**Kick-off: omnidirectional fixture vehicle**

An integrator that equips bogie assembly halls wants a heavy omnidirectional fixture vehicle. It is a battery-driven platform that carries a bogie frame between stations, lifts it and turns it over while fitters work from the deck. We plan ten a year. The integrator will adapt each one to later frames, so whatever holds the frame must unbolt. Drives and electrics must be replaceable on site.

**The work**
- 4000 kg, with its centre of mass up to 200 mm above its seats
- Up to 2.6 m long, 2.5 m wide and 0.5 m high above the seats, with nothing below them; 100 mm clear on each side
- Four seats on a 2114 × 1800 mm rectangle, located on 40 mm pins and held by M12 screws

**Handling**
- Seats adjustable from 1.4 m or lower to 2.3 m or higher
- Half a turn either way within 2 minutes, held at any angle without power
- A surface for parts, at least 0.9 m square, that one fitter can shift 1.8 m beneath the work and fix there

**Driving**
- Ahead, sideways and on the spot, without shunting; at least 0.5 m/s laden
- Floors with 1 % fall and 5 mm unevenness
- 48 V supply; 1.5 hours of driving per charge
- ISO 3691-4: it stops for people, and on contact while docking at 0.1 m/s

**Limits**
- Parking bay 5.6 × 4.3 m; doors 3.25 m high, passed without work
- Lifted empty by a 10 t hall crane
- Deck no higher than 500 mm, reached by rises of at most 270 mm
- Dry halls, 5 to 40 °C

We have sheet-metal, welding, machining, painting and electrical shops. Regular suppliers cover castings, forgings, gears, heat treatment, rubber and plastics, extrusions, springs, circuit boards and drive components.

# The design

## What the 4 tonnes ask for

I allow 8000 kg for the vehicle, so it weighs 12 000 kg laden. Three cases size it:

- **Turning:** the seats lie 283 mm above the tilt axis and the work's centre 200 mm higher. 4000 × 9.81 × 0.483 = 18 950 N m, plus about 450 N m of ring friction.
- **Lifting:** each side takes 2000 kg of work and about 500 kg of its own moving parts, or 24.5 kN.
- **Rolling:** 12 000 kg on eight wheels is 1500 kg each, or 14.7 kN.

## Choosing the layout

| Question | Chosen | Alternative | Why it loses |
|---|---|---|---|
| Holding the work | Two columns, a yoke on each | One column at one side | 4 t at 1.64 m puts 64 kN m on its guides; two columns see 14.4 kN m each |
| Wheels | Eight sprung Mecanum | Four Mecanum | 3000 kg per wheel, and the 500 mm deck leaves no room for much larger ones |
| | | Steered drive wheels | They must swivel before each change of direction |
| Lifting | Trapezoidal screws | Ball screws | They run back, so only a brake holds the work |
| Turning | Drive at the head, idler at the tail | A drive at each end | Two self-locking drives twist the work when their angles differ |
| Seat height | Above the yokes | Between the yokes, near the axis | The yoke faces are 2.59 m apart; the work with its clearance needs 2.7 m |

The last choice costs nearly all of the turning moment. The single drive means that the work must pass about 9.5 kN m from the tail to the head.

## Wheels under a low deck

Each wheel is 406 mm in diameter, with eight barrel rollers at 45°. A roller covers 46.4° of the rim against a pitch of 45°, so support passes on without a gap.

The roller runs on a 25 mm axle. With all the load on one of its needle bearings, 17 mm from the side plate, bending at the threaded end is 14 700 × 17.2 / 1495 = 169 MPa. The wheel axle is 65 mm at its outer bearing. With the contact at a roller's outer end, 68 mm from the wheel's middle, it sees 14.7 kN × 110 mm / 27 cm³ = 60 MPa.

At 4 % rolling resistance (to be tested) and 1 % fall, each wheel needs 12 000 × 9.81 × 0.05 × 0.203 / 8 = 149 N m. A 1 kW servo and 100:1 reducer give 290 N m at 30 rpm, or 0.64 m/s.

Eight rigid wheels would not share a 5 mm hollow. Each therefore hangs on a swing arm with a 250 N/mm spring, which makes 870 N/mm at the wheel. Laden, about 15 mm of bump and 14 mm of droop remain.

## Columns that stay upright

Two 324 × 190 × 12.7 mm tubes stand 222 mm apart, with the screw between them. The load leans each column inwards with 2000 × 9.81 × 0.817 = 16 kN m. That is only 10 MPa, but it moves the column about 0.8 mm at the highest axis position. Stiffness sets the section.

Four size 35 blocks guide each carriage, 530 mm apart in height. The overhang pulls each with 14.4 / 0.53 / 2 = 13.6 kN. On the head, turning adds 19.4 / 0.53 / 2 = 18.3 kN sideways, so the rails lie against milled shoulders.

The Tr70 × 10 screw hangs from a thrust bearing in the cap. A 2 kW servo through a 40:1 worm gives 6.4 × 40 × 0.7 = 179 N m. At 0.32 efficiency that lifts 36 kN; I rate it at 35 kN. Efficiency below one half also makes the screw self-locking. The bronze nut bears 2.4 MPa over ten turns.

## Turning and locking

A 1.9 kW servo, a 160:1 angle reducer and a 63:1 worm slewing drive give 6 × 160 × 0.88 × 63 × 0.38 = 20 200 N m, rated 20 000. Half a turn takes 101 s. With the axis below 2.07 m, a full turn would strike the trolley. There the controls must allow only angles that keep the work clear, reading height and angle from the drives' absolute encoders; this interlock isn't in the model yet and has to be programmed before release.

The empty tail yoke would swing as work is landed, so a 32 mm bolt, 268 mm from the axis, locks it. Work that touches down on two opposite corners puts two tonnes on one tail seat, and so 78 kN on the bolt. That is 97 MPa in shear and 78 000 × 11.5 / 3200 = 280 MPa in bending; a 25 mm bolt would see 585 MPa. It is drawn only after the work is screwed to both yokes. Upside down, each M12 screw carries 9.8 kN, or 116 MPa.

Each arm is held by eight M16 screws, two dowels and a bolted ledge below. Another frame needs new arms only.

## A deck people can work on

Tread plate lies on beams and joists, with a step 240 mm high on all four sides, between the corners, plinths and console. A trolley for parts runs in two tracks. Loose castors would wander on a sloping floor. Four drop bolts hold it at 250 mm intervals. These alone would fix it over 1.75 m, so two more holes in each track, for a position 75 mm beyond the last, stretch that to 1.825 m.

The track lips stand 8 mm above the deck plate and would trip a fitter. Rubber ramps 16 mm wide, glued to the panels along both sides of each track and across its ends, lead over them.

The end steps span 644 mm between supports and the side steps up to 534 mm. The deck panels stop 2 mm short of their beams or, over the fuses, between two beams. Bars of 16 × 19 mm, welded to the chassis beneath these edges, leave no more than about 100 mm of them free.

## Making ten a year

No tooling for castings pays at this number; cut plate, tube and turned parts do.

| Pieces | Material | Process, and what it asks |
|---|---|---|
| Chassis beams, uprights | S355 tube | Sawn, drilled, welded; square ends |
| Carriage plates, yoke hubs, feet, plinth tops | S355 plate | Plasma-cut, faced after welding; machining allowance |
| Yokes, arms | S355 plate; window linings and covers S235 | Laser-cut, partly folded; flat facets |
| Skirts, sills, bars under panel edges, trolley frame | S235 | Laser-cut or sawn, welded |
| Deck, steps | Aluminium 5052-H32 | Embossed and parted on a turret press; bars clear of screws |
| Wheel side plates | Aluminium 7075-T6 | Plasma-cut, routed, notched from the edge |
| Roller cores; axles | S355; C45 | Turned; axles hardened and ground as raceways |
| Roller treads | Polyurethane rubber | Cured on grooved cores |
| Wheel axles, lock bolt | 42CrMo4 | Turned from tempered bar |
| Pivot bushes | Phosphor bronze | Turned |
| Console body, grilles | DC01 sheet | Laser-cut; the console folded |
| Bumpers | EPDM | Mitred profile |

Bought in: servos, reducers, rails, screws, slewing units, bearings, batteries, scanners, controls and rubber ramps.

## Power, cables and stopping

Four 51.2 V, 135 Ah packs hold 27.6 kWh. All wheels at rated power draw 208 A, or 10.7 kW. Cables run under the deck through bushed holes. An energy chain feeds each carriage, and its bow moves at half the lift's speed.

Scanners on two opposite corners stop the vehicle from speed. A contact edge runs all round for docking. Two stop channels each open a contactor and a safe-torque-off input on every drive.

## Assembly and service

1. Weld, machine and paint the chassis.
2. Pin in the wheel units, built on the bench.
3. Fit batteries, drives and wiring.
4. Lower the finished columns onto their plinths and bolt them.
5. Add slewing units, yokes and arms.
6. Close the deck and glue on its ramps; fit console and trolley.

The lift motor, then its reducer, come out through a 670 × 220 mm hatch into the battery bay. One deck panel opens the fuses.

## Check against the brief

| Target | Verdict |
|---|---|
| 4000 kg, centre 200 mm up | Met by the lifts, 24.5 of 35 kN. Not shown for the tilt: 19 400 of 20 000 N m is only 3 % spare even with the centre midway between the seats, and the efficiencies and friction are estimates; they must be measured before release, and a stronger slewing drive fitted if they fall short. Wheels to be tested |
| Work size and side clearance | Met: 2.83 m between fixed parts; a 1.52 m swing clears the trolley with the axis above 2.07 m, and it reaches 2.33 m |
| Seat pattern, pins, screws | Met: 2114 × 1800 mm, 40 mm pins, M12 threads |
| Exchangeable holding; site repair | Met: arms and drives unbolt |
| Seats 1.4 to 2.3 m | Met: 1.27 to 2.62 m |
| Half turn in 2 min | Met: 101 s |
| Held without power | Met: self-locking worm and brake |
| Parts surface | Met: 0.99 × 1.04 m and 2.05 m of travel; the bolt holes fix it over 1.825 m; one fitter's push with parts aboard to be tested |
| All directions | Met by layout; sideways effort to be tested |
| 0.5 m/s, 1 % fall | Met by calculation: 0.64 m/s |
| 5 mm unevenness | Travel met: 14 mm of droop laden, about 9 mm empty; tread load to be tested |
| 48 V, 1.5 h | Met: 2.5 h at rated wheel power |
| Bay and door | Met: 5.06 × 3.86 m, 2.93 m high |
| 10 t crane | Met at an estimated 8 t; to be weighed |
| Deck and rises | Met: 450 mm; 240 and 210 mm |
| ISO 3691-4, docking stop | Missed for people on the deck, within the swing of the work; stops while driving and docking to be tested |
| Dry hall, 5 to 40 °C | To be tested |

Weak spots that remain:

- The wheels stand at their 1500 kg design load. A 5 mm ridge adds up to 4.4 kN, and work held at a quarter turn adds about 2.2 kN to the end wheels. Tread pressure is roughly 8 MPa, so the vehicle should not be parked laden for long. Yet it stands laden whenever fitters work from it, so the treads must be tested standing that long at 14.7 + 4.4 + 2.2 = 21.3 kN; if they take a set, jacks under the chassis must carry it.
- Even at its highest the work sweeps down to 2.33 − 1.52 − 0.45 = 0.36 m above the deck, so safety scanners watching the deck must stop the lifts and the tilt when anyone enters the swing. Their number and places have to be worked out, because the trolley and its parts can hide a fitter, and so has the distance at which they must see him for the work to stop in time. The model that follows has neither these scanners nor the jacks; the scanners, the interlock between lifts and tilt, the tilt's measurements and the tread test hold up its release.
- The steps and the ends of the deck panels need a load test.

design.py (build123d, millimetres) builds the pieces and their assembly, and ends with product, the parts list, where each made piece names the folder of its shop programs. Part 1 of 5:

FILE: design.py
"""Heavy omnidirectional fixture vehicle: eight sprung Mecanum wheels under a stepped deck, and two lifting columns with turning yokes."""
from functools import cache
from math import atan, atan2, cos, degrees, radians, sin, sqrt, tan

from build123d import *


# Stock plate and tube (width, height, wall, corner radius)
T2, T3, T5, T6, T10, T13, T16, T19, T25, T32, T38 = 1.9, 3.04, 4.76, 6.35, 9.53, 12.7, 15.88, 19.05, 25.4, 31.75, 38.1
BEAM = (101.6, 355.6, 9.525, 15)
COLUMN_BEAM = (152.4, 355.6, 12.7, 16)
TRACK_BEAM = (152.4, 76.2, 6.35, 10)
JOIST = (50.8, 50.8, 6.35, 8)
OUTRIGGER = (76.2, 114.3, 6.35, 10)
UPRIGHT = (323.85, 190.5, 12.7, 16)

# Metric threads: pitch and clearance hole
PITCH = {3: 0.5, 4: 0.7, 5: 0.8, 6: 1, 8: 1.25, 10: 1.5, 12: 1.75, 16: 2, 20: 2.5, 24: 3}
CLEAR = {3: 3.4, 4: 4.5, 5: 5.5, 6: 6.6, 8: 9, 10: 11, 12: 13.5, 16: 17.5, 20: 22}
CABLE_HOLE, CHEEK_HOLE, LEAD_HOLE = 50, 70, 14
BUTTON_HOLE = 22.5  # IEC 60947-5-1

# Platform: half length and half width over the skirt, heights above the floor
HALF_L, HALF_W, DECK, STEP, STEP_DEPTH = 2450, 1850, 450, 240, 250
DECK_X, DECK_Y = HALF_L - STEP_DEPTH, HALF_W - STEP_DEPTH
FRAME_X, FRAME_Y, FRAME_TOP = DECK_X - T5, DECK_Y - T5, DECK - T5
BEAM_Z, FRAME_BOTTOM = FRAME_TOP - BEAM[1] / 2, FRAME_TOP - BEAM[1]
STEP_TOP = STEP - T5
SILL_TOP, LEDGE, SEAM = STEP_TOP - OUTRIGGER[1], 25, 2
PLINTH_X, PLINTH_Y, PLINTH_TOP = 505, 1450, 502
PLINTH_T, FOOT_T = 28, 35  # as faced after welding
WALL_TOP = PLINTH_TOP - PLINTH_T
HATCH = (-335, 335, 205, 425)
SIDE_LENGTH = FRAME_X - BEAM[0] - PLINTH_X
CROSS_X = PLINTH_X + SIDE_LENGTH / 2
BAY, MIDDLE_BAY = (SIDE_LENGTH - BEAM[0]) / 2, 2 * (PLINTH_X - COLUMN_BEAM[0])
BAYS = [side * CROSS_X + way * (BAY + BEAM[0]) / 2 for side in (-1, 1) for way in (-1, 1)]
FLOOR_TOP, CABLE_Z, CROSS_WAYS, COLUMN_WAYS = 130, 280, (-520, 520), (-340, -260, 0, 260, 340)
SIDE_SEAMS, END_SEAM = (1170, 1680), 360
SIDE_OUTRIGGERS, END_OUTRIGGERS = (560, *SIDE_SEAMS, 2020), (-1420, -900, -END_SEAM, END_SEAM, 900, 1420)
# Ledges carry the edges of steps and deck panels between outriggers and joists: their length, and their middles along each beam
PANEL_LEDGE, SIDE_LEDGES, END_LEDGES, DECK_LEDGES, PLINTH_LEDGE = 260, (731, 999, 1425, 1850), (-1160, -630, -161, 161, 630, 1160), (160, 605, 975, 1317), 176
POST, POST_CHAMFER, STOP_Z, LAMP_Z = 120, 65, 396, 331
POST_HALF, POST_NECK = (POST - T5) / sqrt(2), (POST + T5) / sqrt(2)
POST_CHEEK, POST_SCREWS = STEP_DEPTH * sqrt(2) - T5, [(-200, -40), (-200, 40)]
SENSOR_IN, SENSOR_Z = 294, 172
RING_X, RING_Y, RING_Z, RING_PAD = 1740, 1390, 385, (120, 60)
LEDGE_SCREWS_X, LEDGE_SCREWS_Y = range(110, HALF_L, 220), range(115, HALF_W, 230)
# The scanners stop the vehicle from speed; the edge guards docking at 0.1 m/s, which takes 15 mm to stop.
# It switches after 3 mm, and then gives 24 mm more before a scanner is reached and 35 elsewhere.
CARRIER, BUMPER, BUMPER_Z = (T19, 50.8), (55, 46, 3), 86
EDGE_WEB, EDGE_STRIP, STRIP_OVER = 41, (7, 16), 55  # the strip lies on a web in the nose, and runs on past the skirt's corners
SHELF_REACH, GUARD_HALF, GUARD_Z, GUARD_SCREWS = 75, 38, (24, 104), [(-22, 45), (22, 45)]
EDGE_LEAD, EDGE_HOLE = (90, 35), 8  # the contact strip's lead: from the corner and from the skirt
TREAD_BAR, TREAD_PITCH = (42, 8, 1.5), 62
RISER_Z, RISER_SCREWS, END_SCREWS, STEP_SCREW = (STEP + FRAME_TOP) / 2, (-680, 0, 680), (-1240, -420, 420, 1240), 90
GRILLE, GRILLE_Z, CHARGER, STRIP_SCREWS = (332, 166), 232, (316, 150), (160, 76)
PLINTH_FITTINGS = {"tail": (70, -334, 292), "head": (-125, 205, 378)}  # grille x, charging plate x and z
GRILLE_SCREWS = [(x, z) for x in (-157, 0, 157) for z in (-74, 0, 74) if x or z]

# Trolley and its tracks
TRACK_Y, TRACK, TRACK_FROM, TRACK_TO = 370, (41.275, 12.7, T5), -1000, FRAME_X - BEAM[0] - SEAM
RAMP, RAMP_Y = (16, TRACK[1] - T5), TRACK[0] / 2 + 1  # width and height, up to the track's lips; from the track's middle
TROLLEY_X, INDEX_PITCH, INDEX_HOLE = 475, 250, 19  # index holes
TROLLEY_L, TROLLEY_W, TROLLEY_Z, RIM = 4 * INDEX_PITCH - T6, 1040, 513, (9.525, 50.8)
RUNNER_D, RUNNER_X, TRACK_STOP, BOLT_LIFT, MAT = 47, 400, 24, 18, 5
SHOE_REACH = TROLLEY_L / 2 + TRACK_STOP
TROLLEY_RANGE = (TRACK_FROM + SHOE_REACH - TROLLEY_X, TRACK_TO - SHOE_REACH - TROLLEY_X)
RUNNER_Y, RUNNER_SPACER, KNOB_Z, GUIDE_Z = TRACK_Y + 12.8, 6, -14, 16
STRINGER_Y = RUNNER_Y + RUNNER_SPACER

# Mecanum wheel, along its axle from the middle of the wheel
WHEEL_R, WHEEL_HALF, WHEEL_Y, ROLLERS, ROLLER_ANGLE = 203, 105, 1300, 8, 45
ROLLER_R, ROLLER_END_R, ROLLER_HALF = 44, 28.8, 104.5  # each covers 46.4 degrees of the rim, so that they overlap
TREAD, TREAD_KEY, TREAD_KEYS = (12, 6), (3, 1.5), (9, 27, 45, 63)  # thickness at the middle and the ends; grooves that key it to the core
ROLLER_CIRCLE, ROLLER_AXLE, ROLLER_SEAT, NUT_SEAT = WHEEL_R - ROLLER_R, 25, 106.2, 122
NEEDLE_CUP, ROLLER_WASHER, CORE_BORE = (32, 30), 2.5, 28.575  # HK2530-2RS; ISO 7093 M10; hollow bar
ROLLER_NOTCH, NUT_NOTCH, NOTCH_CORNER = (42, 42), (25, 20), 10  # flank and floor, from the roller's axis
PLATE_D, PLATE_IN, PLATE_RECESS, SPIGOT, DRUM_CIRCLE = 392, WHEEL_HALF - T38, (224, 12), 170, 194
AXLE_END, HUB_SEAT, STUB_END, HOUSING_BACK, HOUSING_CIRCLE = 75, -5, -222, -186, 172
STUB_D, HOUSING_D = 55, 130
AXLE_BEARINGS, LOCKNUT_THREAD = (-30, -140), (-154, -141)
WHEEL_KEY, STUB_KEY, SCREW_KEY = (18, 11, 63, 7), (16, 10, 63, 6), (10, 8, 70, 5)  # DIN 6885 A: width, height, length, depth in the shaft
WHEEL_KEY_AT, STUB_KEY_AT, HUB_KEYWAY, REDUCER_LENGTH = 36, -188, 34.4, 180
SERVO_130, SERVO_110 = (130, 110, 145, 22), (110, 95, 130, 19)  # flange, spigot, bolt circle, shaft

# Swing arm and spring strut, from the middle of the wheel
ARM, PIVOT_OFFSET, TOE, WHEEL_TRAVEL = 300, 100, 260, 20
ARM_MIDDLE, ARM_WIDTH, TOE_TOP = -140, 56, -28
PIVOT_PIN, PIVOT_TUBE, PIVOT_MIDDLE, BUSH = 31.75, (63.5, 40, 240), -125, (40, 28, 3)
LUG_GAP = PIVOT_TUBE[2] + 2 * BUSH[2] + 1
LUG_BORE, CLAMP_BORE, NIPPLE_Z = 31.8, 25, 60
STRUT_Y, STRUT_POST, STRUT_BOLT = WHEEL_Y + ARM_MIDDLE, 63.5, 70
SPRING_TOP = FRAME_TOP - JOIST[1] - T19
# 250 N/mm, or 870 N/mm at the wheel: laden it stands 5 mm up, with 15 mm of bump and 14 of droop left
SPRING_D, SPRING_WIRE, SPRING_COILS, SPRING_FREE, SPRING_FITTED = 110, 18, 5.5, 220, SPRING_TOP - WHEEL_R - TOE_TOP
BUMP = atan(WHEEL_TRAVEL / ARM)
POST_BOTTOM = WHEEL_R + (ARM + TOE + STRUT_POST / 2) * tan(BUMP) + TOE_TOP / cos(BUMP)
DROOP = atan((WHEEL_R + TOE_TOP - T13 - POST_BOTTOM + STRUT_BOLT) / (ARM + TOE + 10))
JOISTS = (-STRUT_Y, -790, 0, 790, STRUT_Y)
DECK_PITCH, TRACK_SCREW, SIDE_SCREWS = 250, 45, (-770, 0, 770)  # none lies under the console
DECK_SCREWS = ([(x, y) for x in (0, *BAYS) for y in JOISTS]
               + [(x + a * DECK_PITCH, b * TRACK_Y + c * TRACK_SCREW) for x in (0, *BAYS) for a in (-1, 1) for b in (-1, 1) for c in (-1, 1)]
               + [(a * CROSS_X + x, b * (FRAME_Y - BEAM[0] / 2)) for x in SIDE_SCREWS for a in (-1, 1) for b in (-1, 1)]
               + [(a * (FRAME_X - BEAM[0] / 2), y) for a in (-1, 1) for y in END_SCREWS])

# Column: y counts outward from its lead screw
SCREW_Y, GAP, TOP, CAP_Z = 1635, 111, 2683, 2555
FOOT_FRONT, FOOT_BACK, FOOT_TOP, HEEL = PLINTH_Y - SCREW_Y, HALF_W - SCREW_Y, PLINTH_TOP + FOOT_T, 107.95
BACK = FOOT_BACK - T38
FRONT, UPRIGHT_X = BACK - UPRIGHT[1], GAP + UPRIGHT[0] / 2
CAP_X, CAP_FRONT, CAP_BACK, CAP_BULGE, CAP_BEND = 448, -18, 190, 52, 6
CAP_FACE = [(-CAP_X, CAP_FRONT), (-80 - CAP_BULGE, CAP_FRONT), (-80, CAP_FRONT - CAP_BULGE), (80, CAP_FRONT - CAP_BULGE), (80 + CAP_BULGE, CAP_FRONT), (CAP_X, CAP_FRONT)]
TOE_BOLTS = [(s * x, y) for s in (-1, 1) for x, y in ((190, -148), (320, -148), (450, -148), (478, -95))]
HEEL_BOLTS = [(s * x, BACK + T38 / 2) for s in (-1, 1) for x in (78, 236, 388, 478)]
FOOT_DOWELS, EYES, LID_SCREWS = [(-255, -148), (255, -148)], [(-145, 70), (145, 70)], [(x, y) for x in (-80, 80) for y in (-25, 45)]
RAIL_X, RAIL_Z, RAIL_LENGTH, RAIL_PITCH, BLOCK_HEIGHT, BLOCK_HOLES = 220, 545, 2000, 80, 48, (82, 62)  # size 35, ISO 12090-1
RAIL_HALF, RAIL_PAD, RAIL_SEAT, RAIL_SHOULDER = 17, (63.5, T13), 6.5, 11  # heights of seat and datum shoulder as milled after welding
RAIL_FACE = FRONT - RAIL_SEAT
RAIL_HOLES = range(RAIL_PITCH // 2, RAIL_LENGTH, RAIL_PITCH)
COLLAR_D, LOWER_COLLAR, UPPER_COLLAR, THRUST_SEAT = 95, 572, 2475, 2590
COUNTER_SEAT = LOWER_COLLAR - 33  # a second 51210, set to 0.2 of end play, holds the screw down when the work is landed
LIFT_FLANGE, WORM_Z, WORM_OFFSET, WORM_END = PLINTH_TOP - 15, 360, 75, 112
LIFT_BOLTS = [(88 * cos(radians(a)), 88 * sin(radians(a))) for a in (0, 180, 240, 300)]
SWITCH_X, SWITCH_Z, SWITCH_SCREWS = 72, (715, 2362), [(-14, -14), (14, 14)]
TIE_ENDS, TIE_HOLES, TIE_Y = (863, 2330), (730, 2490), BACK - UPRIGHT[3] - T13 / 2
CHAIN_X, CHAIN, CHAIN_R, CHAIN_TOP, CHAIN_END = -472, (44, 40), 85, 2093, (1513, 1600)
CHANNEL, CHANNEL_Z, CHANNEL_TABS, TAB_X = (56, 42), (690, 2200), range(1050, 2100, 260), -405
CHAIN_ANCHOR, ANCHOR_SCREWS, BOW_LEGS, GLIDE = (1400, 1480), (1420, 1460), (150, 55), 3
CONDUIT_X, CONDUIT_D, CLIPS = -150, 24, (800, 1105, 1565, 2115)
CLIP_REACH, CAP_CLIP, HEEL_CLIP, CHEEK_CLIP, CHEEK_LEAN = 24, 2610, (-400, 696), (150, 570), 17
PLINTH_PORT, PORT_D = (70, 392), 50
LASER_AT, LASER_STAND, LASER_LEGS = (-275, 90), 75, 130

# Carriage and slewing rings: z counts from the tilt axis
AXIS_Z, CARRIAGE_X, CARRIAGE_LOW, CARRIAGE_HIGH, BLOCKS_Z = 1685, 284, -438, 212, (-375, 155)
CARRIAGE_T, BLOCK_SEAT, SEAT_DEPTH, SEAT_CORNER = 28, 60, 3, 10  # face and block seats are milled after welding
CARRIAGE_BACK = RAIL_FACE - BLOCK_HEIGHT + SEAT_DEPTH
CARRIAGE_FRONT = CARRIAGE_BACK - CARRIAGE_T
BOX_X, BOX_BACK, BOX_LOW, BOX_HIGH = 100, 107, -285, 45
NUT_BOLTS = [(x, y) for x in (-56, 56) for y in (-32, 32)]
GREASER, GREASER_Z, GREASER_SCREWS = (70, 110, 55), -130, (36, 30)
BUFFER_X, BUFFER_OUT, BUFFER_HEIGHT = 80, 10, 20
LIFT_RANGE = (FOOT_TOP + BUFFER_OUT - AXIS_Z - CARRIAGE_LOW, CAP_Z - BUFFER_OUT - AXIS_Z - CARRIAGE_HIGH)
SLEW_HEIGHT, SLEW_BASE, SLEW_INNER, SLEW_OUTER, SLEW_GRIP, SPACER = 108, 35, 295, 416, 80, (340, 252)
SLEW_WORM, SLEW_END, ANGLE_BOX, ANGLE_CIRCLE, TILT_SERVO_LENGTH = (-255, 54), 344, 142, 165, 210
WORM_SPLINE = (8, 36, 40, 7)  # ISO 14: splines, minor and major diameter, width
YOKE_BOLTS = [(SLEW_OUTER / 2 * cos(radians(a)), SLEW_OUTER / 2 * sin(radians(a))) for a in (270, *(m + d for m in (0, 90, 180) for d in range(-30, 31, 15)))]
# The tail's lock. 2 t on one seat are 20800 N m, or 78 kN on its bolt: 97 MPa in shear and 280 in bending
LOCK_AT, LOCK_BORE, LOCK_STROKE, LOCK_BOLT, LOCK_SPIGOT, LOCK_FLANGE, LOCK_CIRCLE, LOCK_LEAD = (-58, -262), 32, 30, (38, 133), (40, 20), (146, 16), 116, 40

# Yoke: from the middle of its back, with -y forward. Arm: x along it, from its post
POST_X, POST_Y, SWEEP, PAD_TOP, PAD_D = 1057, 900, 38, 255, 200
SEAT_HEIGHT, WORK_CENTRE = 28, 200  # the rated work's centre of mass lies so far above the seats at most
YOKE_BACK = CARRIAGE_FRONT - SLEW_HEIGHT
YOKE_DEPTH, CREASE, ROOF_AT, KEEL_AT, POCKET_X, POCKET_FLOOR, APRON_SLOPE = 141, 250, (240, 165), (265, -365), 222, (135, -287), 0.4
ROOT, ROOT_TOP, ROOT_BOTTOM, ROOT_HALF, ARM_HALF, ARM_BEND = -650, 78, -140, 105, 60, 15
ARM_START, ROOT_Z = ROOT + 2 * T19, (ROOT_TOP + ROOT_BOTTOM) / 2
ARM_TOP = [(ARM_START, ROOT_TOP), (-106, ROOT_TOP), (-70, 114), (-70, PAD_TOP - T25)]
ARM_BOTTOM = [(ARM_START, ROOT_BOTTOM), (-480, ROOT_BOTTOM), (38, -32), (70, 2), (70, PAD_TOP - T25)]
WINDOW = [(-443, -66), (-443, 20), (-183, 20), (-183, -8)]
ROOT_BOLTS, ROOT_DOWELS, LEDGE_BOLTS = [(y, z) for y in (-84, 84) for z in (-81, -39, 39, 81)], [(-25, 0), (25, 0)], (-30, 0, 30)
HUB_COVER, APRON_COVER, HUB_GUSSET_X = 150, 126, 150

# Console: from the middle of its lower front edge
CONSOLE_X, CONSOLE_HALF, CONSOLE_BEND = -878, 332, 2
HOOD = [(-4, 575), (-4, 600), (-240, 730), (-350, 730), (-350, 218 + T2)]
CONSOLE_FLOOR = [(-350, 218), (-247, 218), (-247, 0), (-4, 0)]
DESK_BUTTONS, SCREEN_X, SCREEN, STACK_AT = [(-268, -70), (-268, 10), (-198, -70), (-198, 10)], 50, (380, 190), (-222, -303)
GLAND_AT, GLAND_SCREWS = (-242, 583), [(y, z) for y in (-33, 33) for z in (-86, 0, 86)]
CONSOLE_PORTS = [(-292, 640), (PLINTH_PORT[0] - FOOT_BACK, PLINTH_PORT[1] - STEP_TOP)]
DOOR_Z, HINGES_Z, LATCH_AT, BOARD = (8, 594), (110, 490), (54 - CONSOLE_HALF, 300), (120, 80, 1.6)

# Electrical units: length, width, height; and their places
UNITS = {"Battery": (520, 280, 230), "Busbar block": (120, 70, 60), "Fuse block": (160, 110, 60), "Main fuse": (110, 50, 50), "Charge fuse": (110, 50, 50),
         "Contactor": (70, 66, 75), "Precharge relay": (110, 50, 50), "Converter": (200, 110, 60),
         "Servo drive": (180, 130, 60), "Brake chopper": (180, 130, 60), "Motion controller": (200, 120, 70), "Safety controller": (110, 100, 110), "Radio": (100, 70, 35),
         "Junction box": (70, 50, 30)}
DRIVE_PLUGS = [(0, 40, 130, 26), (0, -40, 60, 22), (60, 0, 20, 18), (-60, 0, 20, 14)]  # x, y, length, width: motor, supply, bus, safe torque off
PLUGS = {"Servo drive": DRIVE_PLUGS, "Brake chopper": DRIVE_PLUGS[1:3], "Converter": [(-70, 30, 36, 20), (60, 30, 36, 20), (20, 0, 60, 16)], "Radio": [(0, 0, 20, 14)],
         "Motion controller": [(0, 0, 170, 18), (0, 30, 70, 18)], "Safety controller": [(0, -35, 90, 24), (0, 0, 90, 16), (0, 35, 90, 24)]}
BATTERIES, JUNCTION, CHARGE_Y = (-975, -606, 606, 975), -132, (-160, 65)
POWER = [("Busbar block", -240, 160), ("Main fuse", -60, 160), ("Contactor", 90, 160), ("Contactor", 230, 160),
         ("Fuse block", 220, -160), ("Converter", -20, -160), *(("Contactor", -240, y) for y in CHARGE_Y), ("Charge fuse", -240, -60), ("Precharge relay", 160, 80)]
DRIVE_PLACES = [(x, y) for x in (240, 0, -240) for y in (-160, 160)]
CONTROLS, BOARD_AT = [("Motion controller", -150, 90), ("Safety controller", 130, 90), ("Radio", -150, -80)], (130, -80)
BOARD_PLUGS = {"24 V in": (-44, 30), "Stop channels": (-46, -30), "Contactor 1": (3, -30), "Contactor 2": (30, -30), "Precharge": (13, 30), "Torque off": (30, 30)}


# ---------------------------------------------------------------- sketches and features that many pieces share

def outline(*corners):
    """A sketch through corners (x, y) or (x, y, radius)."""
    points = [c[:2] for c in corners]
    turning = sum(a[0] * b[1] - a[1] * b[0] for a, b in zip(points, points[1:] + points[:1]))
    with BuildSketch() as sketch:
        Polygon(*(points if turning > 0 else points[::-1]), align=None)
        for x, y, radius in (c for c in corners if len(c) == 3):
            fillet(sketch.vertices().sort_by_distance((x, y, 0))[0], radius)
    return sketch.sketch


def bent(path, left, right):
    """The path's corners with the radius of a left or a right turn."""
    turns = [(b[0] - a[0]) * (c[1] - b[1]) - (b[1] - a[1]) * (c[0] - b[0]) for a, b, c in zip(path, path[1:], path[2:])]
    return [path[0], *((*p, left if turn > 0 else right) for p, turn in zip(path[1:], turns)), path[-1]]


def folded(path, thickness, radius):
    """The section of a folded sheet that lies to the left of the path."""
    lefts = [Vector(a[1] - b[1], b[0] - a[0]).normalized() for a, b in zip(path, path[1:])]
    far = [tuple(Vector(p) + (m + n) * (thickness / (1 + m.dot(n))))[:2] for p, m, n in zip(path, lefts[:1] + lefts, lefts + lefts[-1:])]
    return outline(*bent(path, radius + thickness, radius), *bent(far, radius, radius + thickness)[::-1])


def stepped(start, outside, inside=(), edge=0):
    """The half section of a round piece from z = start, by steps (diameter, up to z), with a lead-in on each step."""
    def side(steps, out):
        points, low = [], start
        for i, (d, high) in enumerate(steps):
            first, last = (edge if d and all(out * (d - other) > 2 * edge for other, _ in others) else 0 for others in (steps[:i], steps[i + 1:]))
            points += [(d / 2 - out * first, low), (d / 2, low + first), (d / 2, high - last), (d / 2 - out * last, high)]
            low = high
        return list(dict.fromkeys(points))
    return Plane.XZ * outline(*side(outside, 1), *side(inside or [(0, outside[-1][1])], -1)[::-1])


def tube_section(width, height, wall, radius):
    with BuildSketch() as sketch:
        RectangleRounded(width, height, radius)
        RectangleRounded(width - 2 * wall, height - 2 * wall, radius - wall, mode=Mode.SUBTRACT)
    return sketch.sketch


def between(x0, x1, y0, y1):
    return [(x0, y0), (x1, y0), (x1, y1), (x0, y1)]


def circle(diameter, count, start=0):
    return [(diameter / 2 * cos(radians(start + 360 * k / count)), diameter / 2 * sin(radians(start + 360 * k / count))) for k in range(count)]


def square(x, y):
    return between(-x / 2, x / 2, -y / 2, y / 2)


def on(frame, points):
    frame = frame.location if isinstance(frame, Plane) else frame
    return [frame * Pos(*p) for p in points]


def holes(plane, points, diameter, depth=None):
    """Holes into the face that lies in the plane, or right through."""
    with Locations(*on(plane, points)):
        Cylinder(diameter / 2, depth or 2 * HALF_L, align=(Align.CENTER, Align.CENTER, Align.MAX if depth else Align.CENTER), mode=Mode.SUBTRACT)


def tapped(plane, points, size, depth):
    """Blind threads, drilled three pitches deeper."""
    holes(plane, points, size, depth)
    holes(plane, points, round(size - PITCH[size] + 0.01, 1), depth + 3 * PITCH[size])


def countersunk(plane, points, size):
    """For ISO 10642 heads."""
    with Locations(*on(plane, points)):
        CounterSinkHole(CLEAR[size] / 2, 1.12 * size, counter_sink_angle=90)


def block(x0, x1, y0, y1, z0, z1, mode=Mode.ADD):
    extrude(Plane.XY.offset(z0) * outline(*between(x0, x1, y0, y1)), z1 - z0, mode=mode)


def facing_back(y):
    """The plane of a face that looks along +y; its points are (z, x)."""
    return Plane((0, y, 0), (0, 0, 1), (0, 1, 0))


UP = (Align.CENTER, Align.CENTER, Align.MIN)


def make_plate(corners, thickness, *drilled):
    """A plain cut plate; drilled: (diameter, places)."""
    with BuildPart() as part:
        extrude(outline(*corners), thickness)
        for diameter, places in drilled:
            holes(Plane.XY, places, diameter)
    return part.part


# ---------------------------------------------------------------- chassis

def make_side_beam(hand):
    with BuildPart() as part:
        extrude(Plane.YZ * tube_section(*BEAM), SIDE_LENGTH / 2, both=True)
        holes(Plane.XY.offset(BEAM[1] / 2), [(x, 0) for x in SIDE_SCREWS], 5, BEAM[2])
        holes(facing_back(BEAM[0] / 2), [(RISER_Z - BEAM_Z, x) for x in RISER_SCREWS], 5, BEAM[2])
        holes(facing_back(BEAM[0] / 2), [(RING_Z - BEAM_Z, hand * (RING_X - CROSS_X))], 24, BEAM[2])
    return part.part


def make_left_side_beam():
    return make_side_beam(1)


def make_right_side_beam():
    return make_side_beam(-1)


def make_end_beam():
    with BuildPart() as part:
        extrude(Plane.YZ * tube_section(*BEAM), FRAME_Y, both=True)
        holes(Plane.XY.offset(BEAM[1] / 2), [(x, 0) for x in END_SCREWS], 5, BEAM[2])
        holes(facing_back(BEAM[0] / 2), [(RISER_Z - BEAM_Z, x) for x in END_SCREWS], 5, BEAM[2])
        holes(facing_back(BEAM[0] / 2), [(RING_Z - BEAM_Z, x) for x in (-RING_Y, RING_Y)], 24, BEAM[2])
    return part.part


def make_cross_beam():
    with BuildPart() as part:
        extrude(Plane.YZ * tube_section(*BEAM), FRAME_Y - BEAM[0], both=True)
        holes(Plane.XZ, [(x, CABLE_Z - BEAM_Z) for x in CROSS_WAYS], CABLE_HOLE)
    return part.part


def make_column_beam():
    with BuildPart() as part:
        extrude(Plane.YZ * tube_section(*COLUMN_BEAM), PLINTH_Y, both=True)
        holes(Plane.XZ, [(x, CABLE_Z - BEAM_Z) for x in COLUMN_WAYS], CABLE_HOLE)
    return part.part


def make_track_beam(length=BAY):
    with BuildPart() as part:
        extrude(Plane.YZ * tube_section(*TRACK_BEAM), length / 2, both=True)
        holes(Plane.XY.offset(TRACK_BEAM[1] / 2), square(2 * DECK_PITCH, 2 * TRACK_SCREW), 5, TRACK_BEAM[2])
    return part.part


def make_middle_track_beam():
    return make_track_beam(MIDDLE_BAY)


def make_joist(length=BAY):
    with BuildPart() as part:
        extrude(Plane.YZ * tube_section(*JOIST), length / 2, both=True)
        holes(Plane.XY.offset(JOIST[1] / 2), [(0, 0)], 5, JOIST[2])
    return part.part


def make_middle_joist():
    return make_joist(MIDDLE_BAY)


def make_outrigger():
    with BuildPart() as part:
        extrude(Plane.YZ * tube_section(*OUTRIGGER), STEP_DEPTH / 2, both=True)
        holes(Plane.XY.offset(OUTRIGGER[1] / 2), [(-STEP_SCREW, 0), (STEP_SCREW, 0)], 5, OUTRIGGER[2])
        holes(Plane.XZ, [(0, 0)], CABLE_HOLE)
    return part.part


def ears(name, x=0, y=0):
    """Where an electrical unit is screwed down."""
    length, width, _ = UNITS[name]
    return [(x + a * (length / 2 + 12), y + b) for a in (-1, 1) for b in ((-100, 100) if name == "Battery" else (0,))]


def make_battery_floor():
    middle = sum(BATTERIES[2:]) / 2
    return make_plate(square(MIDDLE_BAY, 720), T10, (10, [p for y in BATTERIES[2:] for p in ears("Battery", 0, y - middle)]))


def make_power_floor():
    return make_plate(square(MIDDLE_BAY, 580), T6, (5, [p for unit in POWER for p in ears(*unit)]))


def make_drive_floor():
    return make_plate(square(BAY, 580), T6, (5, [p for x, y in DRIVE_PLACES for p in ears("Servo drive", x, y)]))


def make_plinth_inner_wall():  # lift motor, reducer and fan come out through its hatch into the battery bay
    with BuildPart() as part:
        extrude(outline(*between(-PLINTH_X, PLINTH_X, FRAME_BOTTOM, WALL_TOP)), T13)
        extrude(outline(*((*p, 20) for p in between(*HATCH))), T13, mode=Mode.SUBTRACT)
    return part.part


def make_plinth_tie():  # carries the pull of the side beams' lower flanges through the plinth
    return make_plate(square(2 * (PLINTH_X - T13), BEAM[0]), T19)


def make_plinth_side_wall():
    inner, outer, top, sill = FOOT_FRONT + T13, FOOT_BACK - T13, WALL_TOP, FRAME_Y - SCREW_Y
    with BuildPart() as part:
        extrude(outline((inner, FRAME_BOTTOM), (sill, FRAME_BOTTOM), (sill, SILL_TOP), (outer, SILL_TOP), (outer, top), (inner, top)), T13)
        holes(Plane.XY, [PLINTH_PORT], PORT_D)
        holes(Plane.XY, [(sill + STEP_DEPTH / 2, (SILL_TOP + STEP_TOP) / 2)], CABLE_HOLE)
    return part.part


def make_plinth_wall(grille_x, charger_x, charger_z):
    """Seen from outside, so that x runs the other way."""
    with BuildPart() as part:
        with BuildSketch():
            add(outline(*between(-PLINTH_X, PLINTH_X, SILL_TOP, WALL_TOP)))
            with Locations((-grille_x - 75, GRILLE_Z)):
                RectangleRounded(130, 120, 10, mode=Mode.SUBTRACT)  # air inlet
        extrude(amount=T13)
        fan = Plane((-grille_x + 75, GRILLE_Z, 0))
        holes(fan, [(0, 0)], 114)
        holes(fan, square(105, 105), 4)  # 120 mm fan
        holes(Plane((-grille_x, GRILLE_Z, 0)), GRILLE_SCREWS, 5)
        holes(Plane((-charger_x, charger_z, 0)), [(-105, 0), (105, 0)], 8)
        holes(Plane.XY, [(-charger_x, charger_z)], 30)
    return part.part


def make_head_plinth_wall():
    return make_plinth_wall(*PLINTH_FITTINGS["head"])


def make_tail_plinth_wall():
    return make_plinth_wall(*PLINTH_FITTINGS["tail"])


def foot_plan():
    return outline((-PLINTH_X, FOOT_BACK), (-PLINTH_X, FOOT_FRONT + 25), (25 - PLINTH_X, FOOT_FRONT), (PLINTH_X - 25, FOOT_FRONT), (PLINTH_X, FOOT_FRONT + 25), (PLINTH_X, FOOT_BACK))


def make_plinth_top(thickness=PLINTH_T):
    with BuildPart() as part:
        extrude(foot_plan(), thickness)
        extrude(outline(*((*p, 25) for p in between(-400, 130, -112, 155))), thickness, mode=Mode.SUBTRACT)  # the lift gearmotor passes
        holes(Plane.XY, TOE_BOLTS + HEEL_BOLTS, 20)
        holes(Plane.XY, FOOT_DOWELS, 16)
    return part.part


def make_sill(length, screws):
    width = STEP_DEPTH + T5 + LEDGE
    ear = Vector(length + TREAD_WIDTH, TREAD_WIDTH) + Vector(JUNCTION, ears("Junction box")[1][0]).rotate(Axis.Z, 45)
    return make_plate([(0, 0), (length, 0), (length + width, width), (0, width)], T10, (CLEAR[5], [(x, width - CARRIER[0] / 2) for x in screws]), (5, [ear]),
                      (LEAD_HOLE, [(length + TREAD_WIDTH - EDGE_LEAD[0], TREAD_WIDTH - EDGE_LEAD[1])]), (12, [(length + TREAD_WIDTH - SENSOR_IN, TREAD_WIDTH + 8)]))


def make_side_sill():
    return make_sill(FRAME_X, LEDGE_SCREWS_X)


def make_end_sill():
    return make_sill(FRAME_Y, LEDGE_SCREWS_Y)


def make_skirt(start, end, sensor=None):
    with BuildPart() as part:
        extrude(Plane.XZ * outline(*between(0, end - start, 0, OUTRIGGER[1])), T5 / 2, both=True)
        if sensor:
            holes(Plane.XZ, [(sensor - start, SENSOR_Z - SILL_TOP)], 20)  # M20 x 1.5
    return part.part


def make_inner_skirt():
    return make_skirt(PLINTH_X, SIDE_SEAMS[0] - SEAM)


def make_middle_skirt():
    return make_skirt(SIDE_SEAMS[0], SIDE_SEAMS[1] - SEAM)


def make_outer_skirt():
    return make_skirt(SIDE_SEAMS[1], HALF_L - POST, HALF_L - SENSOR_IN)


def make_end_skirt():
    return make_skirt(END_SEAM, HALF_W - POST, HALF_W - SENSOR_IN)


def make_name_skirt():
    return make_skirt(SEAM - END_SEAM, END_SEAM - SEAM)


def make_corner_nose():
    """x runs outward along the diagonal from the skirt's corner."""
    far, near = POST / sqrt(2), POST_CHAMFER / sqrt(2)
    with BuildPart() as part:
        extrude(folded([(-far, -far), (-near, -near), (-near, near), (-far, far)], T5, 6), FRAME_TOP - SILL_TOP)
        holes(Plane.YZ, [(0, STOP_Z - SILL_TOP), (0, LAMP_Z - SILL_TOP)], BUTTON_HOLE)
    return part.part


def make_scanner_nose():
    nose = make_corner_nose()
    with BuildPart() as part:
        add(nose)
        block(-POST, 0, -15, 15, 0, 16, Mode.SUBTRACT)  # the scanner's cable passes
        holes(Plane.YZ, GUARD_SCREWS, 5)
    return part.part


def make_corner_cheek():
    with BuildPart() as part:
        extrude(Plane.XZ * outline(*between(-POST_CHEEK, 0, 0, FRAME_TOP - SILL_TOP)), T5 / 2, both=True)
        holes(Plane.XZ, [(-POST_CHEEK / 2, OUTRIGGER[1] / 2)], CHEEK_HOLE)
    return part.part


def make_corner_bridge():
    return make_plate(between(-230, -170, T5 - POST_HALF, POST_HALF - T5), T6, (5, POST_SCREWS))


def make_scanner_shelf():
    """Its corners are cut parallel to the bumpers, and stay behind the scanner's own outline."""
    half = [(-POST_CHAMFER / sqrt(2), 58), (SHELF_REACH - 58, 58, 10), (55, SHELF_REACH - 55, 10)]
    return make_plate([*half, *((x, -y, *radius) for x, y, *radius in half[::-1])], T6, (5, [(10, -48), (10, 48)]))


def make_scanner_guard():
    back = T2 - POST_CHAMFER / sqrt(2)
    with BuildPart() as part:
        extrude(Plane.XZ * folded([(back, GUARD_Z[0]), (back, GUARD_Z[1]), (SHELF_REACH - GUARD_HALF, GUARD_Z[1])], T2, 2), GUARD_HALF, both=True)
        holes(Plane.YZ, GUARD_SCREWS, CLEAR[5])
    return part.part


def make_ring_pad():
    return make_plate([(*p, 4) for p in square(*RING_PAD)], T16, (24, [(0, 0)]))


def make_track():
    width, height, wall = TRACK
    with BuildPart() as part:
        block(TRACK_FROM, TRACK_TO, -width / 2, width / 2, 0, height)
        block(TRACK_FROM, TRACK_TO, wall - width / 2, width / 2 - wall, wall, height, Mode.SUBTRACT)
        holes(Plane.XY, [(TROLLEY_X + k * INDEX_PITCH, 0) for k in (*range(-5, 7), 2.3, 6.3)], INDEX_HOLE)  # the last two fix the trolley 75 further on
    return part.part


def make_track_stop():
    return make_plate(square(TRACK_STOP, TRACK_STOP), T10)


def make_panel_ledge():
    return make_plate(between(-PANEL_LEDGE / 2, PANEL_LEDGE / 2, 0, T16), T19)


def make_seam_bar():  # from joist to track beam, under the seam over the drives
    return make_plate(square(T16, TRACK_Y - (TRACK_BEAM[0] + JOIST[0]) / 2), T19)


def make_pivot_lug(bore=LUG_BORE):
    root = BEAM[0] / 2 - PIVOT_OFFSET
    with BuildPart() as part:
        extrude(Plane.XZ * outline((root, -75), (40, -30, 25), (40, 30, 25), (root, 75)), T19 / 2, both=True)
        holes(Plane.XZ, [(0, 0)], bore)
    return part.part


def make_clamp_lug():  # the pin's shoulder is drawn against it, so that the pin can't turn
    return make_pivot_lug(CLAMP_BORE)


def make_upper_spring_seat():
    with BuildPart() as part:
        Cylinder(SPRING_D / 2 + 5, T19, align=UP)
    return part.part


def make_spring_post():  # guides the spring and stops the arm
    with BuildPart() as part:
        Cylinder(STRUT_POST / 2, SPRING_TOP - POST_BOTTOM, align=UP)
        tapped(Plane.YX, [(0, 0)], 12, 22)
    return part.part


# ---------------------------------------------------------------- tread plates, bumpers, grilles

def make_tread_plate(corners, screws, windows=(), border=7):
    """Bars rise on a chequered grid wherever they clear the edges, screws and windows."""
    length, width, height = TREAD_BAR
    with BuildPart() as bar:
        extrude(outline(*square(length + 2 * height, width + 2 * height)), height, taper=45)
    with BuildPart() as blank:
        extrude(outline(*corners), T5)
        for x, y in windows:
            extrude(Pos(x, y) * outline(*square(RING_PAD[0] + 12, RING_PAD[1] + 12)), T5, mode=Mode.SUBTRACT)
        countersunk(Plane.XY.offset(T5), screws, 5)
    under, *rim, upper = blank.faces().sort_by(Axis.Z)
    root, *flanks = bar.faces().sort_by(Axis.Z)
    box, margin = upper.bounding_box(), length / 2 + border
    columns, rows = (int((size - 2 * margin) / TREAD_PITCH) + 1 for size in (box.size.X, box.size.Y))
    edges, bars = Compound(upper.edges()), []
    for i in range(columns):
        for j in range(rows):
            spot = box.center() + Vector(i - (columns - 1) / 2, j - (rows - 1) / 2) * TREAD_PITCH
            if edges.distance_to(spot) >= margin and upper.is_inside(spot):
                bars.append(Location((spot.X, spot.Y, 0), 45 if (i + j) % 2 else -45))
    for face, lift in ((under, Pos()), (upper, Pos(0, 0, T5))):
        rim.append(Face(face.outer_wire(), [*face.inner_wires(), *(root.outer_wire().moved(lift * at) for at in bars)]))
        rim += [flank.moved(lift * at) for at in bars for flank in flanks]
    return Part([Solid(Shell(rim))])


def make_deck_panel(x0, x1, y0, y1):
    x, y = (x0 + x1) / 2, (y0 + y1) / 2
    return make_tread_plate(square(x1 - x0, y1 - y0), [(a - x, b - y) for a, b in DECK_SCREWS if x0 < a < x1 and y0 < b < y1], border=12)  # leaves room for the ramps


PANEL_IN, PANEL_OUT = TRACK_Y - 23, TRACK_Y + 23
SIDE_PANEL = (PLINTH_X + SEAM, TRACK_TO, PANEL_OUT, DECK_Y)
BATTERY_PANEL = (-PLINTH_X, PLINTH_X, PANEL_OUT, PLINTH_Y - SEAM)
TRACK_PANEL = (PLINTH_X + SEAM, TRACK_TO, -PANEL_IN, PANEL_IN)
POWER_PANEL = (TRACK_FROM, PLINTH_X, -PANEL_IN, PANEL_IN)  # over the fuses; it lifts out with the trolley at the far end
SHORT_PANEL = (-TRACK_TO, TRACK_FROM - SEAM, SEAM - PANEL_OUT, PANEL_OUT - SEAM)


def make_side_panel():
    return make_deck_panel(*SIDE_PANEL)


def make_battery_panel():
    return make_deck_panel(*BATTERY_PANEL)


def make_track_panel():
    return make_deck_panel(*TRACK_PANEL)


def make_power_panel():
    return make_deck_panel(*POWER_PANEL)


def make_short_panel():
    return make_deck_panel(*SHORT_PANEL)


def make_deck_edge():
    return make_tread_plate(between(-DECK_Y, DECK_Y, -BEAM[0] / 2, BEAM[0] / 2 + T5), [(x, 0) for x in END_SCREWS])


def make_track_ramp(length):
    """It falls along y, away from the track."""
    width, height = RAMP
    with BuildPart() as part:
        extrude(Plane.YZ * outline((0, 0), (width, 0), (width, 1), (2, height), (0, height)), length / 2, both=True)
    return part.part


SIDE_END, END_END, TREAD_WIDTH = DECK_X - POST - SEAM, DECK_Y - POST - SEAM, STEP_DEPTH + T5


def step_screws(places):
    return [(x, STEP_DEPTH / 2 + y) for x in places for y in (-STEP_SCREW, STEP_SCREW)]


def make_side_tread(hand, start=PLINTH_X + SEAM):
    """y counts from the beam."""
    corners = [(start, 1), (SIDE_END - 3, 1), (SIDE_END - 4 + TREAD_WIDTH, TREAD_WIDTH), (start, TREAD_WIDTH)]
    return make_tread_plate([(hand * x, y) for x, y in corners], step_screws(hand * x for x in SIDE_OUTRIGGERS if x > start))


def make_left_tread():
    return make_side_tread(1)


def make_right_tread():
    return make_side_tread(-1)


def make_console_tread():
    return make_side_tread(-1, CONSOLE_HALF - CONSOLE_X + SEAM)


def make_end_tread():
    near, far = END_END - 3, END_END - 4 + TREAD_WIDTH
    return make_tread_plate([(-near, 1), (near, 1), (far, TREAD_WIDTH), (-far, TREAD_WIDTH)], step_screws(END_OUTRIGGERS))


def make_side_riser(hand):
    """Seen from outside."""
    return make_tread_plate(between(-hand * (PLINTH_X + SEAM), -hand * SIDE_END, STEP + 0.5, FRAME_TOP - 0.5),
                            [(x - hand * CROSS_X, RISER_Z) for x in RISER_SCREWS], [(-hand * RING_X, RING_Z)])


def make_left_riser():
    return make_side_riser(1)


def make_right_riser():
    return make_side_riser(-1)


def make_end_riser():
    return make_tread_plate(between(-END_END, END_END, STEP + 0.5, FRAME_TOP - 0.5), [(x, RISER_Z) for x in END_SCREWS], [(-RING_Y, RING_Z), (RING_Y, RING_Z)])


def make_corner_cap():
    """From the skirt's corner, square to the vehicle."""
    deck, reach = 1 - STEP_DEPTH, 1 - STEP_DEPTH - POST + T5
    corners = [(reach, deck), (deck, deck), (deck, reach), (0, T5 - POST), (0, -POST_CHAMFER), (-POST_CHAMFER, 0), (T5 - POST, 0)]
    return make_tread_plate(corners, [((x - y) / sqrt(2), (x + y) / sqrt(2)) for x, y in POST_SCREWS])


def make_carrier(corner, half, screws):
    with BuildPart() as part:
        block(-half, half, -CARRIER[0] / 2, CARRIER[0] / 2, -CARRIER[1], 0)
        tapped(Plane.XY, [(s * x, 0) for s in (-1, 1) for x in screws], 5, 13)
        holes(Plane.XZ, [(corner - EDGE_LEAD[0], BUMPER_Z - SILL_TOP + T10)], EDGE_HOLE)
    return part.part


def make_side_carrier():
    return make_carrier(HALF_L, HALF_L + LEDGE, LEDGE_SCREWS_X)


def make_end_carrier():
    return make_carrier(HALF_W, HALF_W + LEDGE - CARRIER[0] - 1, LEDGE_SCREWS_Y)


def bumper_section():
    """A rib in the nose presses the strip; the chamber behind the web is the overtravel."""
    depth, height, wall = BUMPER
    with BuildSketch() as sketch:
        add(outline((0, -height / 2), (depth, -height / 2, 22), (depth, height / 2, 22), (0, height / 2)))
        add(outline((wall, wall - height / 2), (depth - wall, wall - height / 2, 22 - wall), (depth - wall, height / 2 - wall, 22 - wall), (wall, height / 2 - wall)), mode=Mode.SUBTRACT)
        add(outline(*between(EDGE_WEB - wall, EDGE_WEB, wall - height / 2, height / 2 - wall)))
        add(outline(*between(EDGE_WEB + EDGE_STRIP[0] + 1, depth - 1, -2, 2)))
        fillet(sketch.vertices().filter_by_position(Axis.X, EDGE_WEB - wall - 0.1, EDGE_WEB + 0.1), 1)
    return sketch.sketch


def make_bumper(half):
    depth, height, wall = BUMPER
    with BuildPart() as part:
        extrude(Plane.YZ * bumper_section(), half + depth, both=True)
        extrude(outline((1 - half, -1), (half - 1, -1), (half + 2 * depth, 2 * depth), (-half - 2 * depth, 2 * depth)), height, both=True, mode=Mode.INTERSECT)
        holes(Plane.XZ, [(half - LEDGE - EDGE_LEAD[0], 0)], EDGE_HOLE, EDGE_WEB)
    return part.part


def make_side_bumper():
    return make_bumper(HALF_L + LEDGE)


def make_end_bumper():
    return make_bumper(HALF_W + LEDGE)


def make_grille():
    with BuildPart() as part:
        with BuildSketch():
            RectangleRounded(*GRILLE, 8)
            with GridLocations(58, 15, 5, 9):
                SlotOverall(52, 7, mode=Mode.SUBTRACT)
        extrude(amount=T2)
        holes(Plane.XY, GRILLE_SCREWS, CLEAR[5])
    return part.part


# ---------------------------------------------------------------- wheel unit

def roller_frames(hand):
    return [Rot(0, 0, 360 * k / ROLLERS) * Pos(ROLLER_CIRCLE, 0, 0) * Rot(hand * ROLLER_ANGLE, 0, 0) for k in range(ROLLERS)]


DRUM_SCREWS = circle(DRUM_CIRCLE, ROLLERS, 180 / ROLLERS)


def make_wheel_plate(hand):
    with BuildPart() as part:
        revolve(stepped(PLATE_IN, [(PLATE_D, WHEEL_HALF)], [(SPIGOT, WHEEL_HALF - PLATE_RECESS[1]), (PLATE_RECESS[0], WHEEL_HALF)]))
        holes(Plane.XY, DRUM_SCREWS, CLEAR[10])
        for seat, (flank, floor), side in ((ROLLER_SEAT, ROLLER_NOTCH, 1), (NUT_SEAT, NUT_NOTCH, -1)):
            corner, *others = between(hand * side * flank, hand * side * (flank - 70), seat, seat - side * 70)
            notch = extrude(Plane.YZ.offset(-floor) * outline((*corner, NOTCH_CORNER), *others), 100, mode=Mode.PRIVATE)
            with Locations(*roller_frames(hand)):
                add(notch, mode=Mode.SUBTRACT)
        for frame in roller_frames(hand):
            holes(frame, [(0, 0, NUT_SEAT)], ROLLER_AXLE, NUT_SEAT - ROLLER_SEAT)
    return part.part


def make_left_wheel_plate():
    return make_wheel_plate(-1)


def make_right_wheel_plate():
    return make_wheel_plate(1)


def barrel_section(under=(0, 0)):
    """The arc keeps the wheel's outline round."""
    middle, end = ROLLER_R - under[0], ROLLER_END_R - under[1]
    with BuildSketch(Plane.XZ) as sketch:
        with BuildLine():
            arc = ThreePointArc((end, -ROLLER_HALF), (middle, 0), (end, ROLLER_HALF))
            Polyline(arc @ 1, (0, ROLLER_HALF), (0, -ROLLER_HALF), arc @ 0)
        make_face()
    return sketch.sketch


CORE_R, CORE_CROWN = ROLLER_R - TREAD[0], ROLLER_R - TREAD[0] - ROLLER_END_R + TREAD[1]
CORE_GROOVES = [(s * z, round(CORE_R - CORE_CROWN * (z / ROLLER_HALF) ** 2 - TREAD_KEY[1], 1)) for s in (-1, 1) for z in TREAD_KEYS]  # z, radius of the floor


def core_section(grooves=CORE_GROOVES):
    section = barrel_section(TREAD)
    for z, floor in grooves:
        section -= Plane.XZ * outline(*between(floor, ROLLER_R, z - TREAD_KEY[0] / 2, z + TREAD_KEY[0] / 2))
    return section


def make_roller_core(grooves=CORE_GROOVES):
    seat, floor = NEEDLE_CUP[0] - 0.04, ROLLER_HALF - NEEDLE_CUP[1] - 0.5
    with BuildPart() as part:
        revolve(core_section(grooves))
        revolve(stepped(-ROLLER_HALF, [(2 * ROLLER_R, ROLLER_HALF)], [(seat, -floor), (CORE_BORE, floor), (seat, ROLLER_HALF)], 0.5), mode=Mode.INTERSECT)  # seats for HK2530-2RS
    return part.part


def make_roller_tread():
    with BuildPart() as part:
        revolve(barrel_section())
        revolve(core_section(), mode=Mode.SUBTRACT)
    return part.part


def make_roller_axle():
    """It ends short of the plates' outer seats, so that its washers clamp them."""
    end = NUT_SEAT - 0.3
    with BuildPart() as part:
        revolve(stepped(-end, [(ROLLER_AXLE - 0.02, end)], edge=1))
        tapped(Plane.XY.offset(end), [(0, 0)], 10, 20)
        tapped(Plane.YX.offset(end), [(0, 0)], 10, 20)
    return part.part


def make_wheel_drum():
    end = PLATE_IN + 10
    with BuildPart() as part:
        revolve(stepped(-end, [(SPIGOT - 0.1, -PLATE_IN), (216, PLATE_IN), (SPIGOT - 0.1, end)], [(150, HUB_SEAT), (60, end)], 1))
        block(0, HUB_KEYWAY, -WHEEL_KEY[0] / 2, WHEEL_KEY[0] / 2, HUB_SEAT, end, Mode.SUBTRACT)  # DIN 6885 keyway for a 60 shaft
        tapped(Plane.XY.offset(PLATE_IN), DRUM_SCREWS, 10, 17)
        tapped(Plane.YX.offset(PLATE_IN), DRUM_SCREWS, 10, 17)
    return part.part


def key_plan(key, floor=0, z=0):
    with BuildSketch(Plane((floor, 0, z), (0, 0, 1), (1, 0, 0))) as sketch:
        SlotOverall(key[2], key[0])
    return sketch.sketch

def make_wheel_axle():
    tip, relief = LOCKNUT_THREAD
    with BuildPart() as part:
        # The outer cone is pressed on; the inner one slides, and is set by the locknut
        revolve(stepped(STUB_END, [(STUB_D - 0.02, tip), (60, relief), (57, relief + 4), (64.98, AXLE_BEARINGS[0] - 24), (65.02, AXLE_BEARINGS[0]), (75, HUB_SEAT), (59.95, AXLE_END)], edge=1))
        extrude(key_plan(WHEEL_KEY, 30 - WHEEL_KEY[3], WHEEL_KEY_AT), WHEEL_KEY[1], mode=Mode.SUBTRACT)
        extrude(key_plan(STUB_KEY, STUB_D / 2 - STUB_KEY[3], STUB_KEY_AT), STUB_KEY[1], mode=Mode.SUBTRACT)
        tapped(Plane.XY.offset(AXLE_END), [(0, 0)], 16, 32)
    return part.part


def make_hub_washer():
    with BuildPart() as part:
        Cylinder(45, T10, align=UP)
        Hole(CLEAR[16] / 2)
    return part.part


def make_axle_housing():
    flange = ARM_MIDDLE - ARM_WIDTH / 2
    with BuildPart() as part:
        revolve(stepped(HOUSING_BACK, [(200, flange), (HOUSING_D - 0.05, -15)], [(99.96, AXLE_BEARINGS[1] + 23), (88.9, AXLE_BEARINGS[0] - 23), (99.96, -15)], 1))  # seats for 32013
        holes(Plane.XY, circle(HOUSING_CIRCLE, 6), CLEAR[12])
    return part.part


def make_swing_cheek(bore=HOUSING_D):
    toe, heel = TOE_TOP - T13, -ARM - 43
    with BuildPart() as part:
        extrude(Plane.XZ * outline((heel, -38, 35), (-60, -105, 100), (90, -105, 100), (TOE + 60, -80), (TOE + 60, toe), (TOE - 70, toe, 10),
                                   (70, 105, 60), (-60, 105, 100), (heel, 38, 35)), T13 / 2, both=True)
        holes(Plane.XZ, [(0, 0)], bore)
        holes(Plane.XZ, circle(HOUSING_CIRCLE, 6), 12)
        holes(Plane.XZ, [(-ARM, 0)], PIVOT_TUBE[0] + 0.3)
    return part.part


def make_swing_web():
    with BuildPart() as part:
        Box(200, ARM_WIDTH - 2 * T13, T10)
    return part.part


NIPPLE_SEAT = Plane((0, -PIVOT_TUBE[0] / 2, NIPPLE_Z), (1, 0, 0), (0, -1, 0))


def make_pivot_tube(bore=PIVOT_TUBE[1]):
    """The room between the bushes holds their grease."""
    outside, mouth, end = PIVOT_TUBE[0] / 2, PIVOT_TUBE[1] / 2 + 1, PIVOT_TUBE[2] / 2
    half = [(outside, end - 1), (outside - 1, end), (mouth, end), (bore / 2, end - mouth + bore / 2)]
    with BuildPart() as part:
        revolve(Plane.XZ * outline(*half, *((r, -z) for r, z in half[::-1])))
        holes(NIPPLE_SEAT, [(0, 0)], 8, outside)  # M8 x 1
    return part.part


def make_pivot_bush():
    with BuildPart() as part:
        revolve(stepped(-BUSH[1], [(BUSH[0] + 0.06, 0), (55, BUSH[2])], [(PIVOT_PIN + 0.2, BUSH[2])], 0.5))
    return part.part


def make_pivot_pin():
    end = LUG_GAP / 2 + T19
    with BuildPart() as part:
        revolve(stepped(-end, [(PIVOT_PIN, LUG_GAP / 2), (CLAMP_BORE - 0.05, end - 2)], edge=1))
        tapped(Plane.XY.offset(end - 2), [(0, 0)], 12, 26)
        tapped(Plane.YX.offset(end), [(0, 0)], 12, 26)  # for a puller
    return part.part


def make_lower_spring_seat():
    with BuildPart() as part:
        with BuildSketch():
            Circle(SPRING_D / 2 + 5)
            SlotOverall(25, CLEAR[16], mode=Mode.SUBTRACT)
        extrude(amount=T13)
    return part.part


def make_wheel_spring():
    with BuildPart() as part:
        Cylinder(SPRING_D / 2, SPRING_FITTED, align=UP)
        Hole(SPRING_D / 2 - SPRING_WIRE)
    return part.part


# ---------------------------------------------------------------- column

def make_foot_plate(thickness=FOOT_T, bore=COLLAR_D):
    with BuildPart() as part:
        extrude(Plane.XY.offset(FOOT_T) * foot_plan(), -thickness)
        holes(Plane.XY, [(0, 0)], bore)
        holes(Plane.XY, TOE_BOLTS + HEEL_BOLTS, CLEAR[20])
        holes(Plane.XY, FOOT_DOWELS, 16)
        tapped(Plane(origin=(0, 0, FOOT_T - thickness), x_dir=(-1, 0, 0), z_dir=(0, 0, -1)), LIFT_BOLTS, 12, 21)
    return part.part


def make_foot_heel():
    with BuildPart() as part:
        Box(2 * PLINTH_X, T38, HEEL, align=UP)
        holes(Plane.XY, [(x, 0) for x, _ in HEEL_BOLTS], CLEAR[20])
    return part.part


CHEEK_CLIP_AT = Plane((-T38 / 2, CHEEK_CLIP[0], CHEEK_CLIP[1] - FOOT_TOP), (0, sin(radians(CHEEK_LEAN)), cos(radians(CHEEK_LEAN))), (-1, 0, 0)).location * Rot(0, 0, 180) * Pos(0, -CLIP_REACH)


def make_foot_cheek():
    with BuildPart() as part:
        extrude(Plane.YZ * outline((-55, 0), (BACK, 0), (BACK, HEEL), (130, HEEL), (-55, 5)), T38 / 2, both=True)
        tapped(CHEEK_CLIP_AT, [(0, 0)], 5, 12)
    return part.part


def make_foot_gusset():
    with BuildPart() as part:
        extrude(Plane.YZ * outline((0, 0), (0, 45), (-100, 5), (-100, 0)), T19 / 2, both=True)
    return part.part


def make_rail_pad():
    half, end = RAIL_PAD[0] / 2, RAIL_LENGTH / 2
    with BuildPart() as part:
        extrude(outline((-half, 0), (-half, -RAIL_SHOULDER), (-RAIL_HALF, -RAIL_SHOULDER), (-RAIL_HALF, -RAIL_SEAT), (half, -RAIL_SEAT), (half, 0)), end, both=True)
        holes(Plane.XZ, [(0, z - end) for z in RAIL_HOLES], CLEAR[8])
    return part.part


def make_upright(side=1):
    wall = UPRIGHT[2]
    with BuildPart() as part:
        extrude(tube_section(*UPRIGHT), CAP_Z - FOOT_TOP)
        holes(Plane.XZ.offset(UPRIGHT[1] / 2), [(side * (RAIL_X - UPRIGHT_X), RAIL_Z + z - FOOT_TOP) for z in RAIL_HOLES], 8, wall)
        if side < 0:
            screws = [(z + d, TAB_X) for z in CHANNEL_TABS for d in (-12, 12)] + [(z, CONDUIT_X - CLIP_REACH) for z in CLIPS] + [(HEEL_CLIP[1] + CLIP_REACH, HEEL_CLIP[0])]
            holes(facing_back(UPRIGHT[1] / 2), [(z - FOOT_TOP, x + UPRIGHT_X) for z, x in screws], 5, wall)
    return part.part


def make_chain_upright():
    return make_upright(-1)


def make_tie(height, hole, switch):
    with BuildPart() as part:
        with BuildSketch(Plane.XZ):
            Rectangle(2 * GAP, height, align=(Align.CENTER, Align.MIN))
            with Locations((0, height)):
                Circle(48, mode=Mode.SUBTRACT)
        extrude(amount=T13 / 2, both=True)
        holes(Plane.XZ, [(0, hole)], 60)
        tapped(Plane.XZ.offset(T13 / 2), [(switch[0] + x, switch[1] + z) for x, z in SWITCH_SCREWS], 4, 8)
    return part.part


def make_lower_tie():
    return make_tie(TIE_ENDS[0] - FOOT_TOP, TIE_HOLES[0] - FOOT_TOP, (SWITCH_X, SWITCH_Z[0] - FOOT_TOP))


def make_upper_tie():
    return make_tie(CAP_Z - TIE_ENDS[1], CAP_Z - TIE_HOLES[1], (-SWITCH_X, CAP_Z - SWITCH_Z[1]))


def cap_plan():
    return outline(*bent(CAP_FACE, CAP_BEND + T5, CAP_BEND), (CAP_X, CAP_BACK, CAP_BEND + T5), (-CAP_X, CAP_BACK, CAP_BEND + T5))


def make_cap_floor(bore=COLLAR_D):
    with BuildPart() as part:
        extrude(cap_plan(), T13)
        holes(Plane.XY, [(0, 0)], bore)
    return part.part


def make_cap_front():
    with BuildPart() as part:
        extrude(folded(CAP_FACE, T5, CAP_BEND), TOP - CAP_Z - 2 * T13)
    return part.part


def make_cap_back():
    with BuildPart() as part:
        extrude(folded([(CAP_X, CAP_FRONT + T5), (CAP_X, CAP_BACK), (-CAP_X, CAP_BACK), (-CAP_X, CAP_FRONT + T5)], T5, CAP_BEND), TOP - CAP_Z - 2 * T13)
        holes(facing_back(CAP_BACK), [(CAP_CLIP - CAP_Z - T13, CONDUIT_X - CLIP_REACH)], 5, T5)
    return part.part


def make_cap_top():
    with BuildPart() as part:
        extrude(cap_plan(), T13)
        holes(Plane.XY, [(0, 0)], 116.5)
        holes(Plane.XY, EYES, 12)
        holes(Plane.XY, LID_SCREWS, 10)
        holes(Plane((*LASER_AT, 0)), square(LASER_LEGS, LASER_LEGS), 5)
    return part.part


def make_bearing_lid():
    return make_plate([(-95, -35), (-65, -62), (65, -62), (95, -35), (95, 62, 8), (-95, 62, 8)], T5, (CLEAR[10], LID_SCREWS))
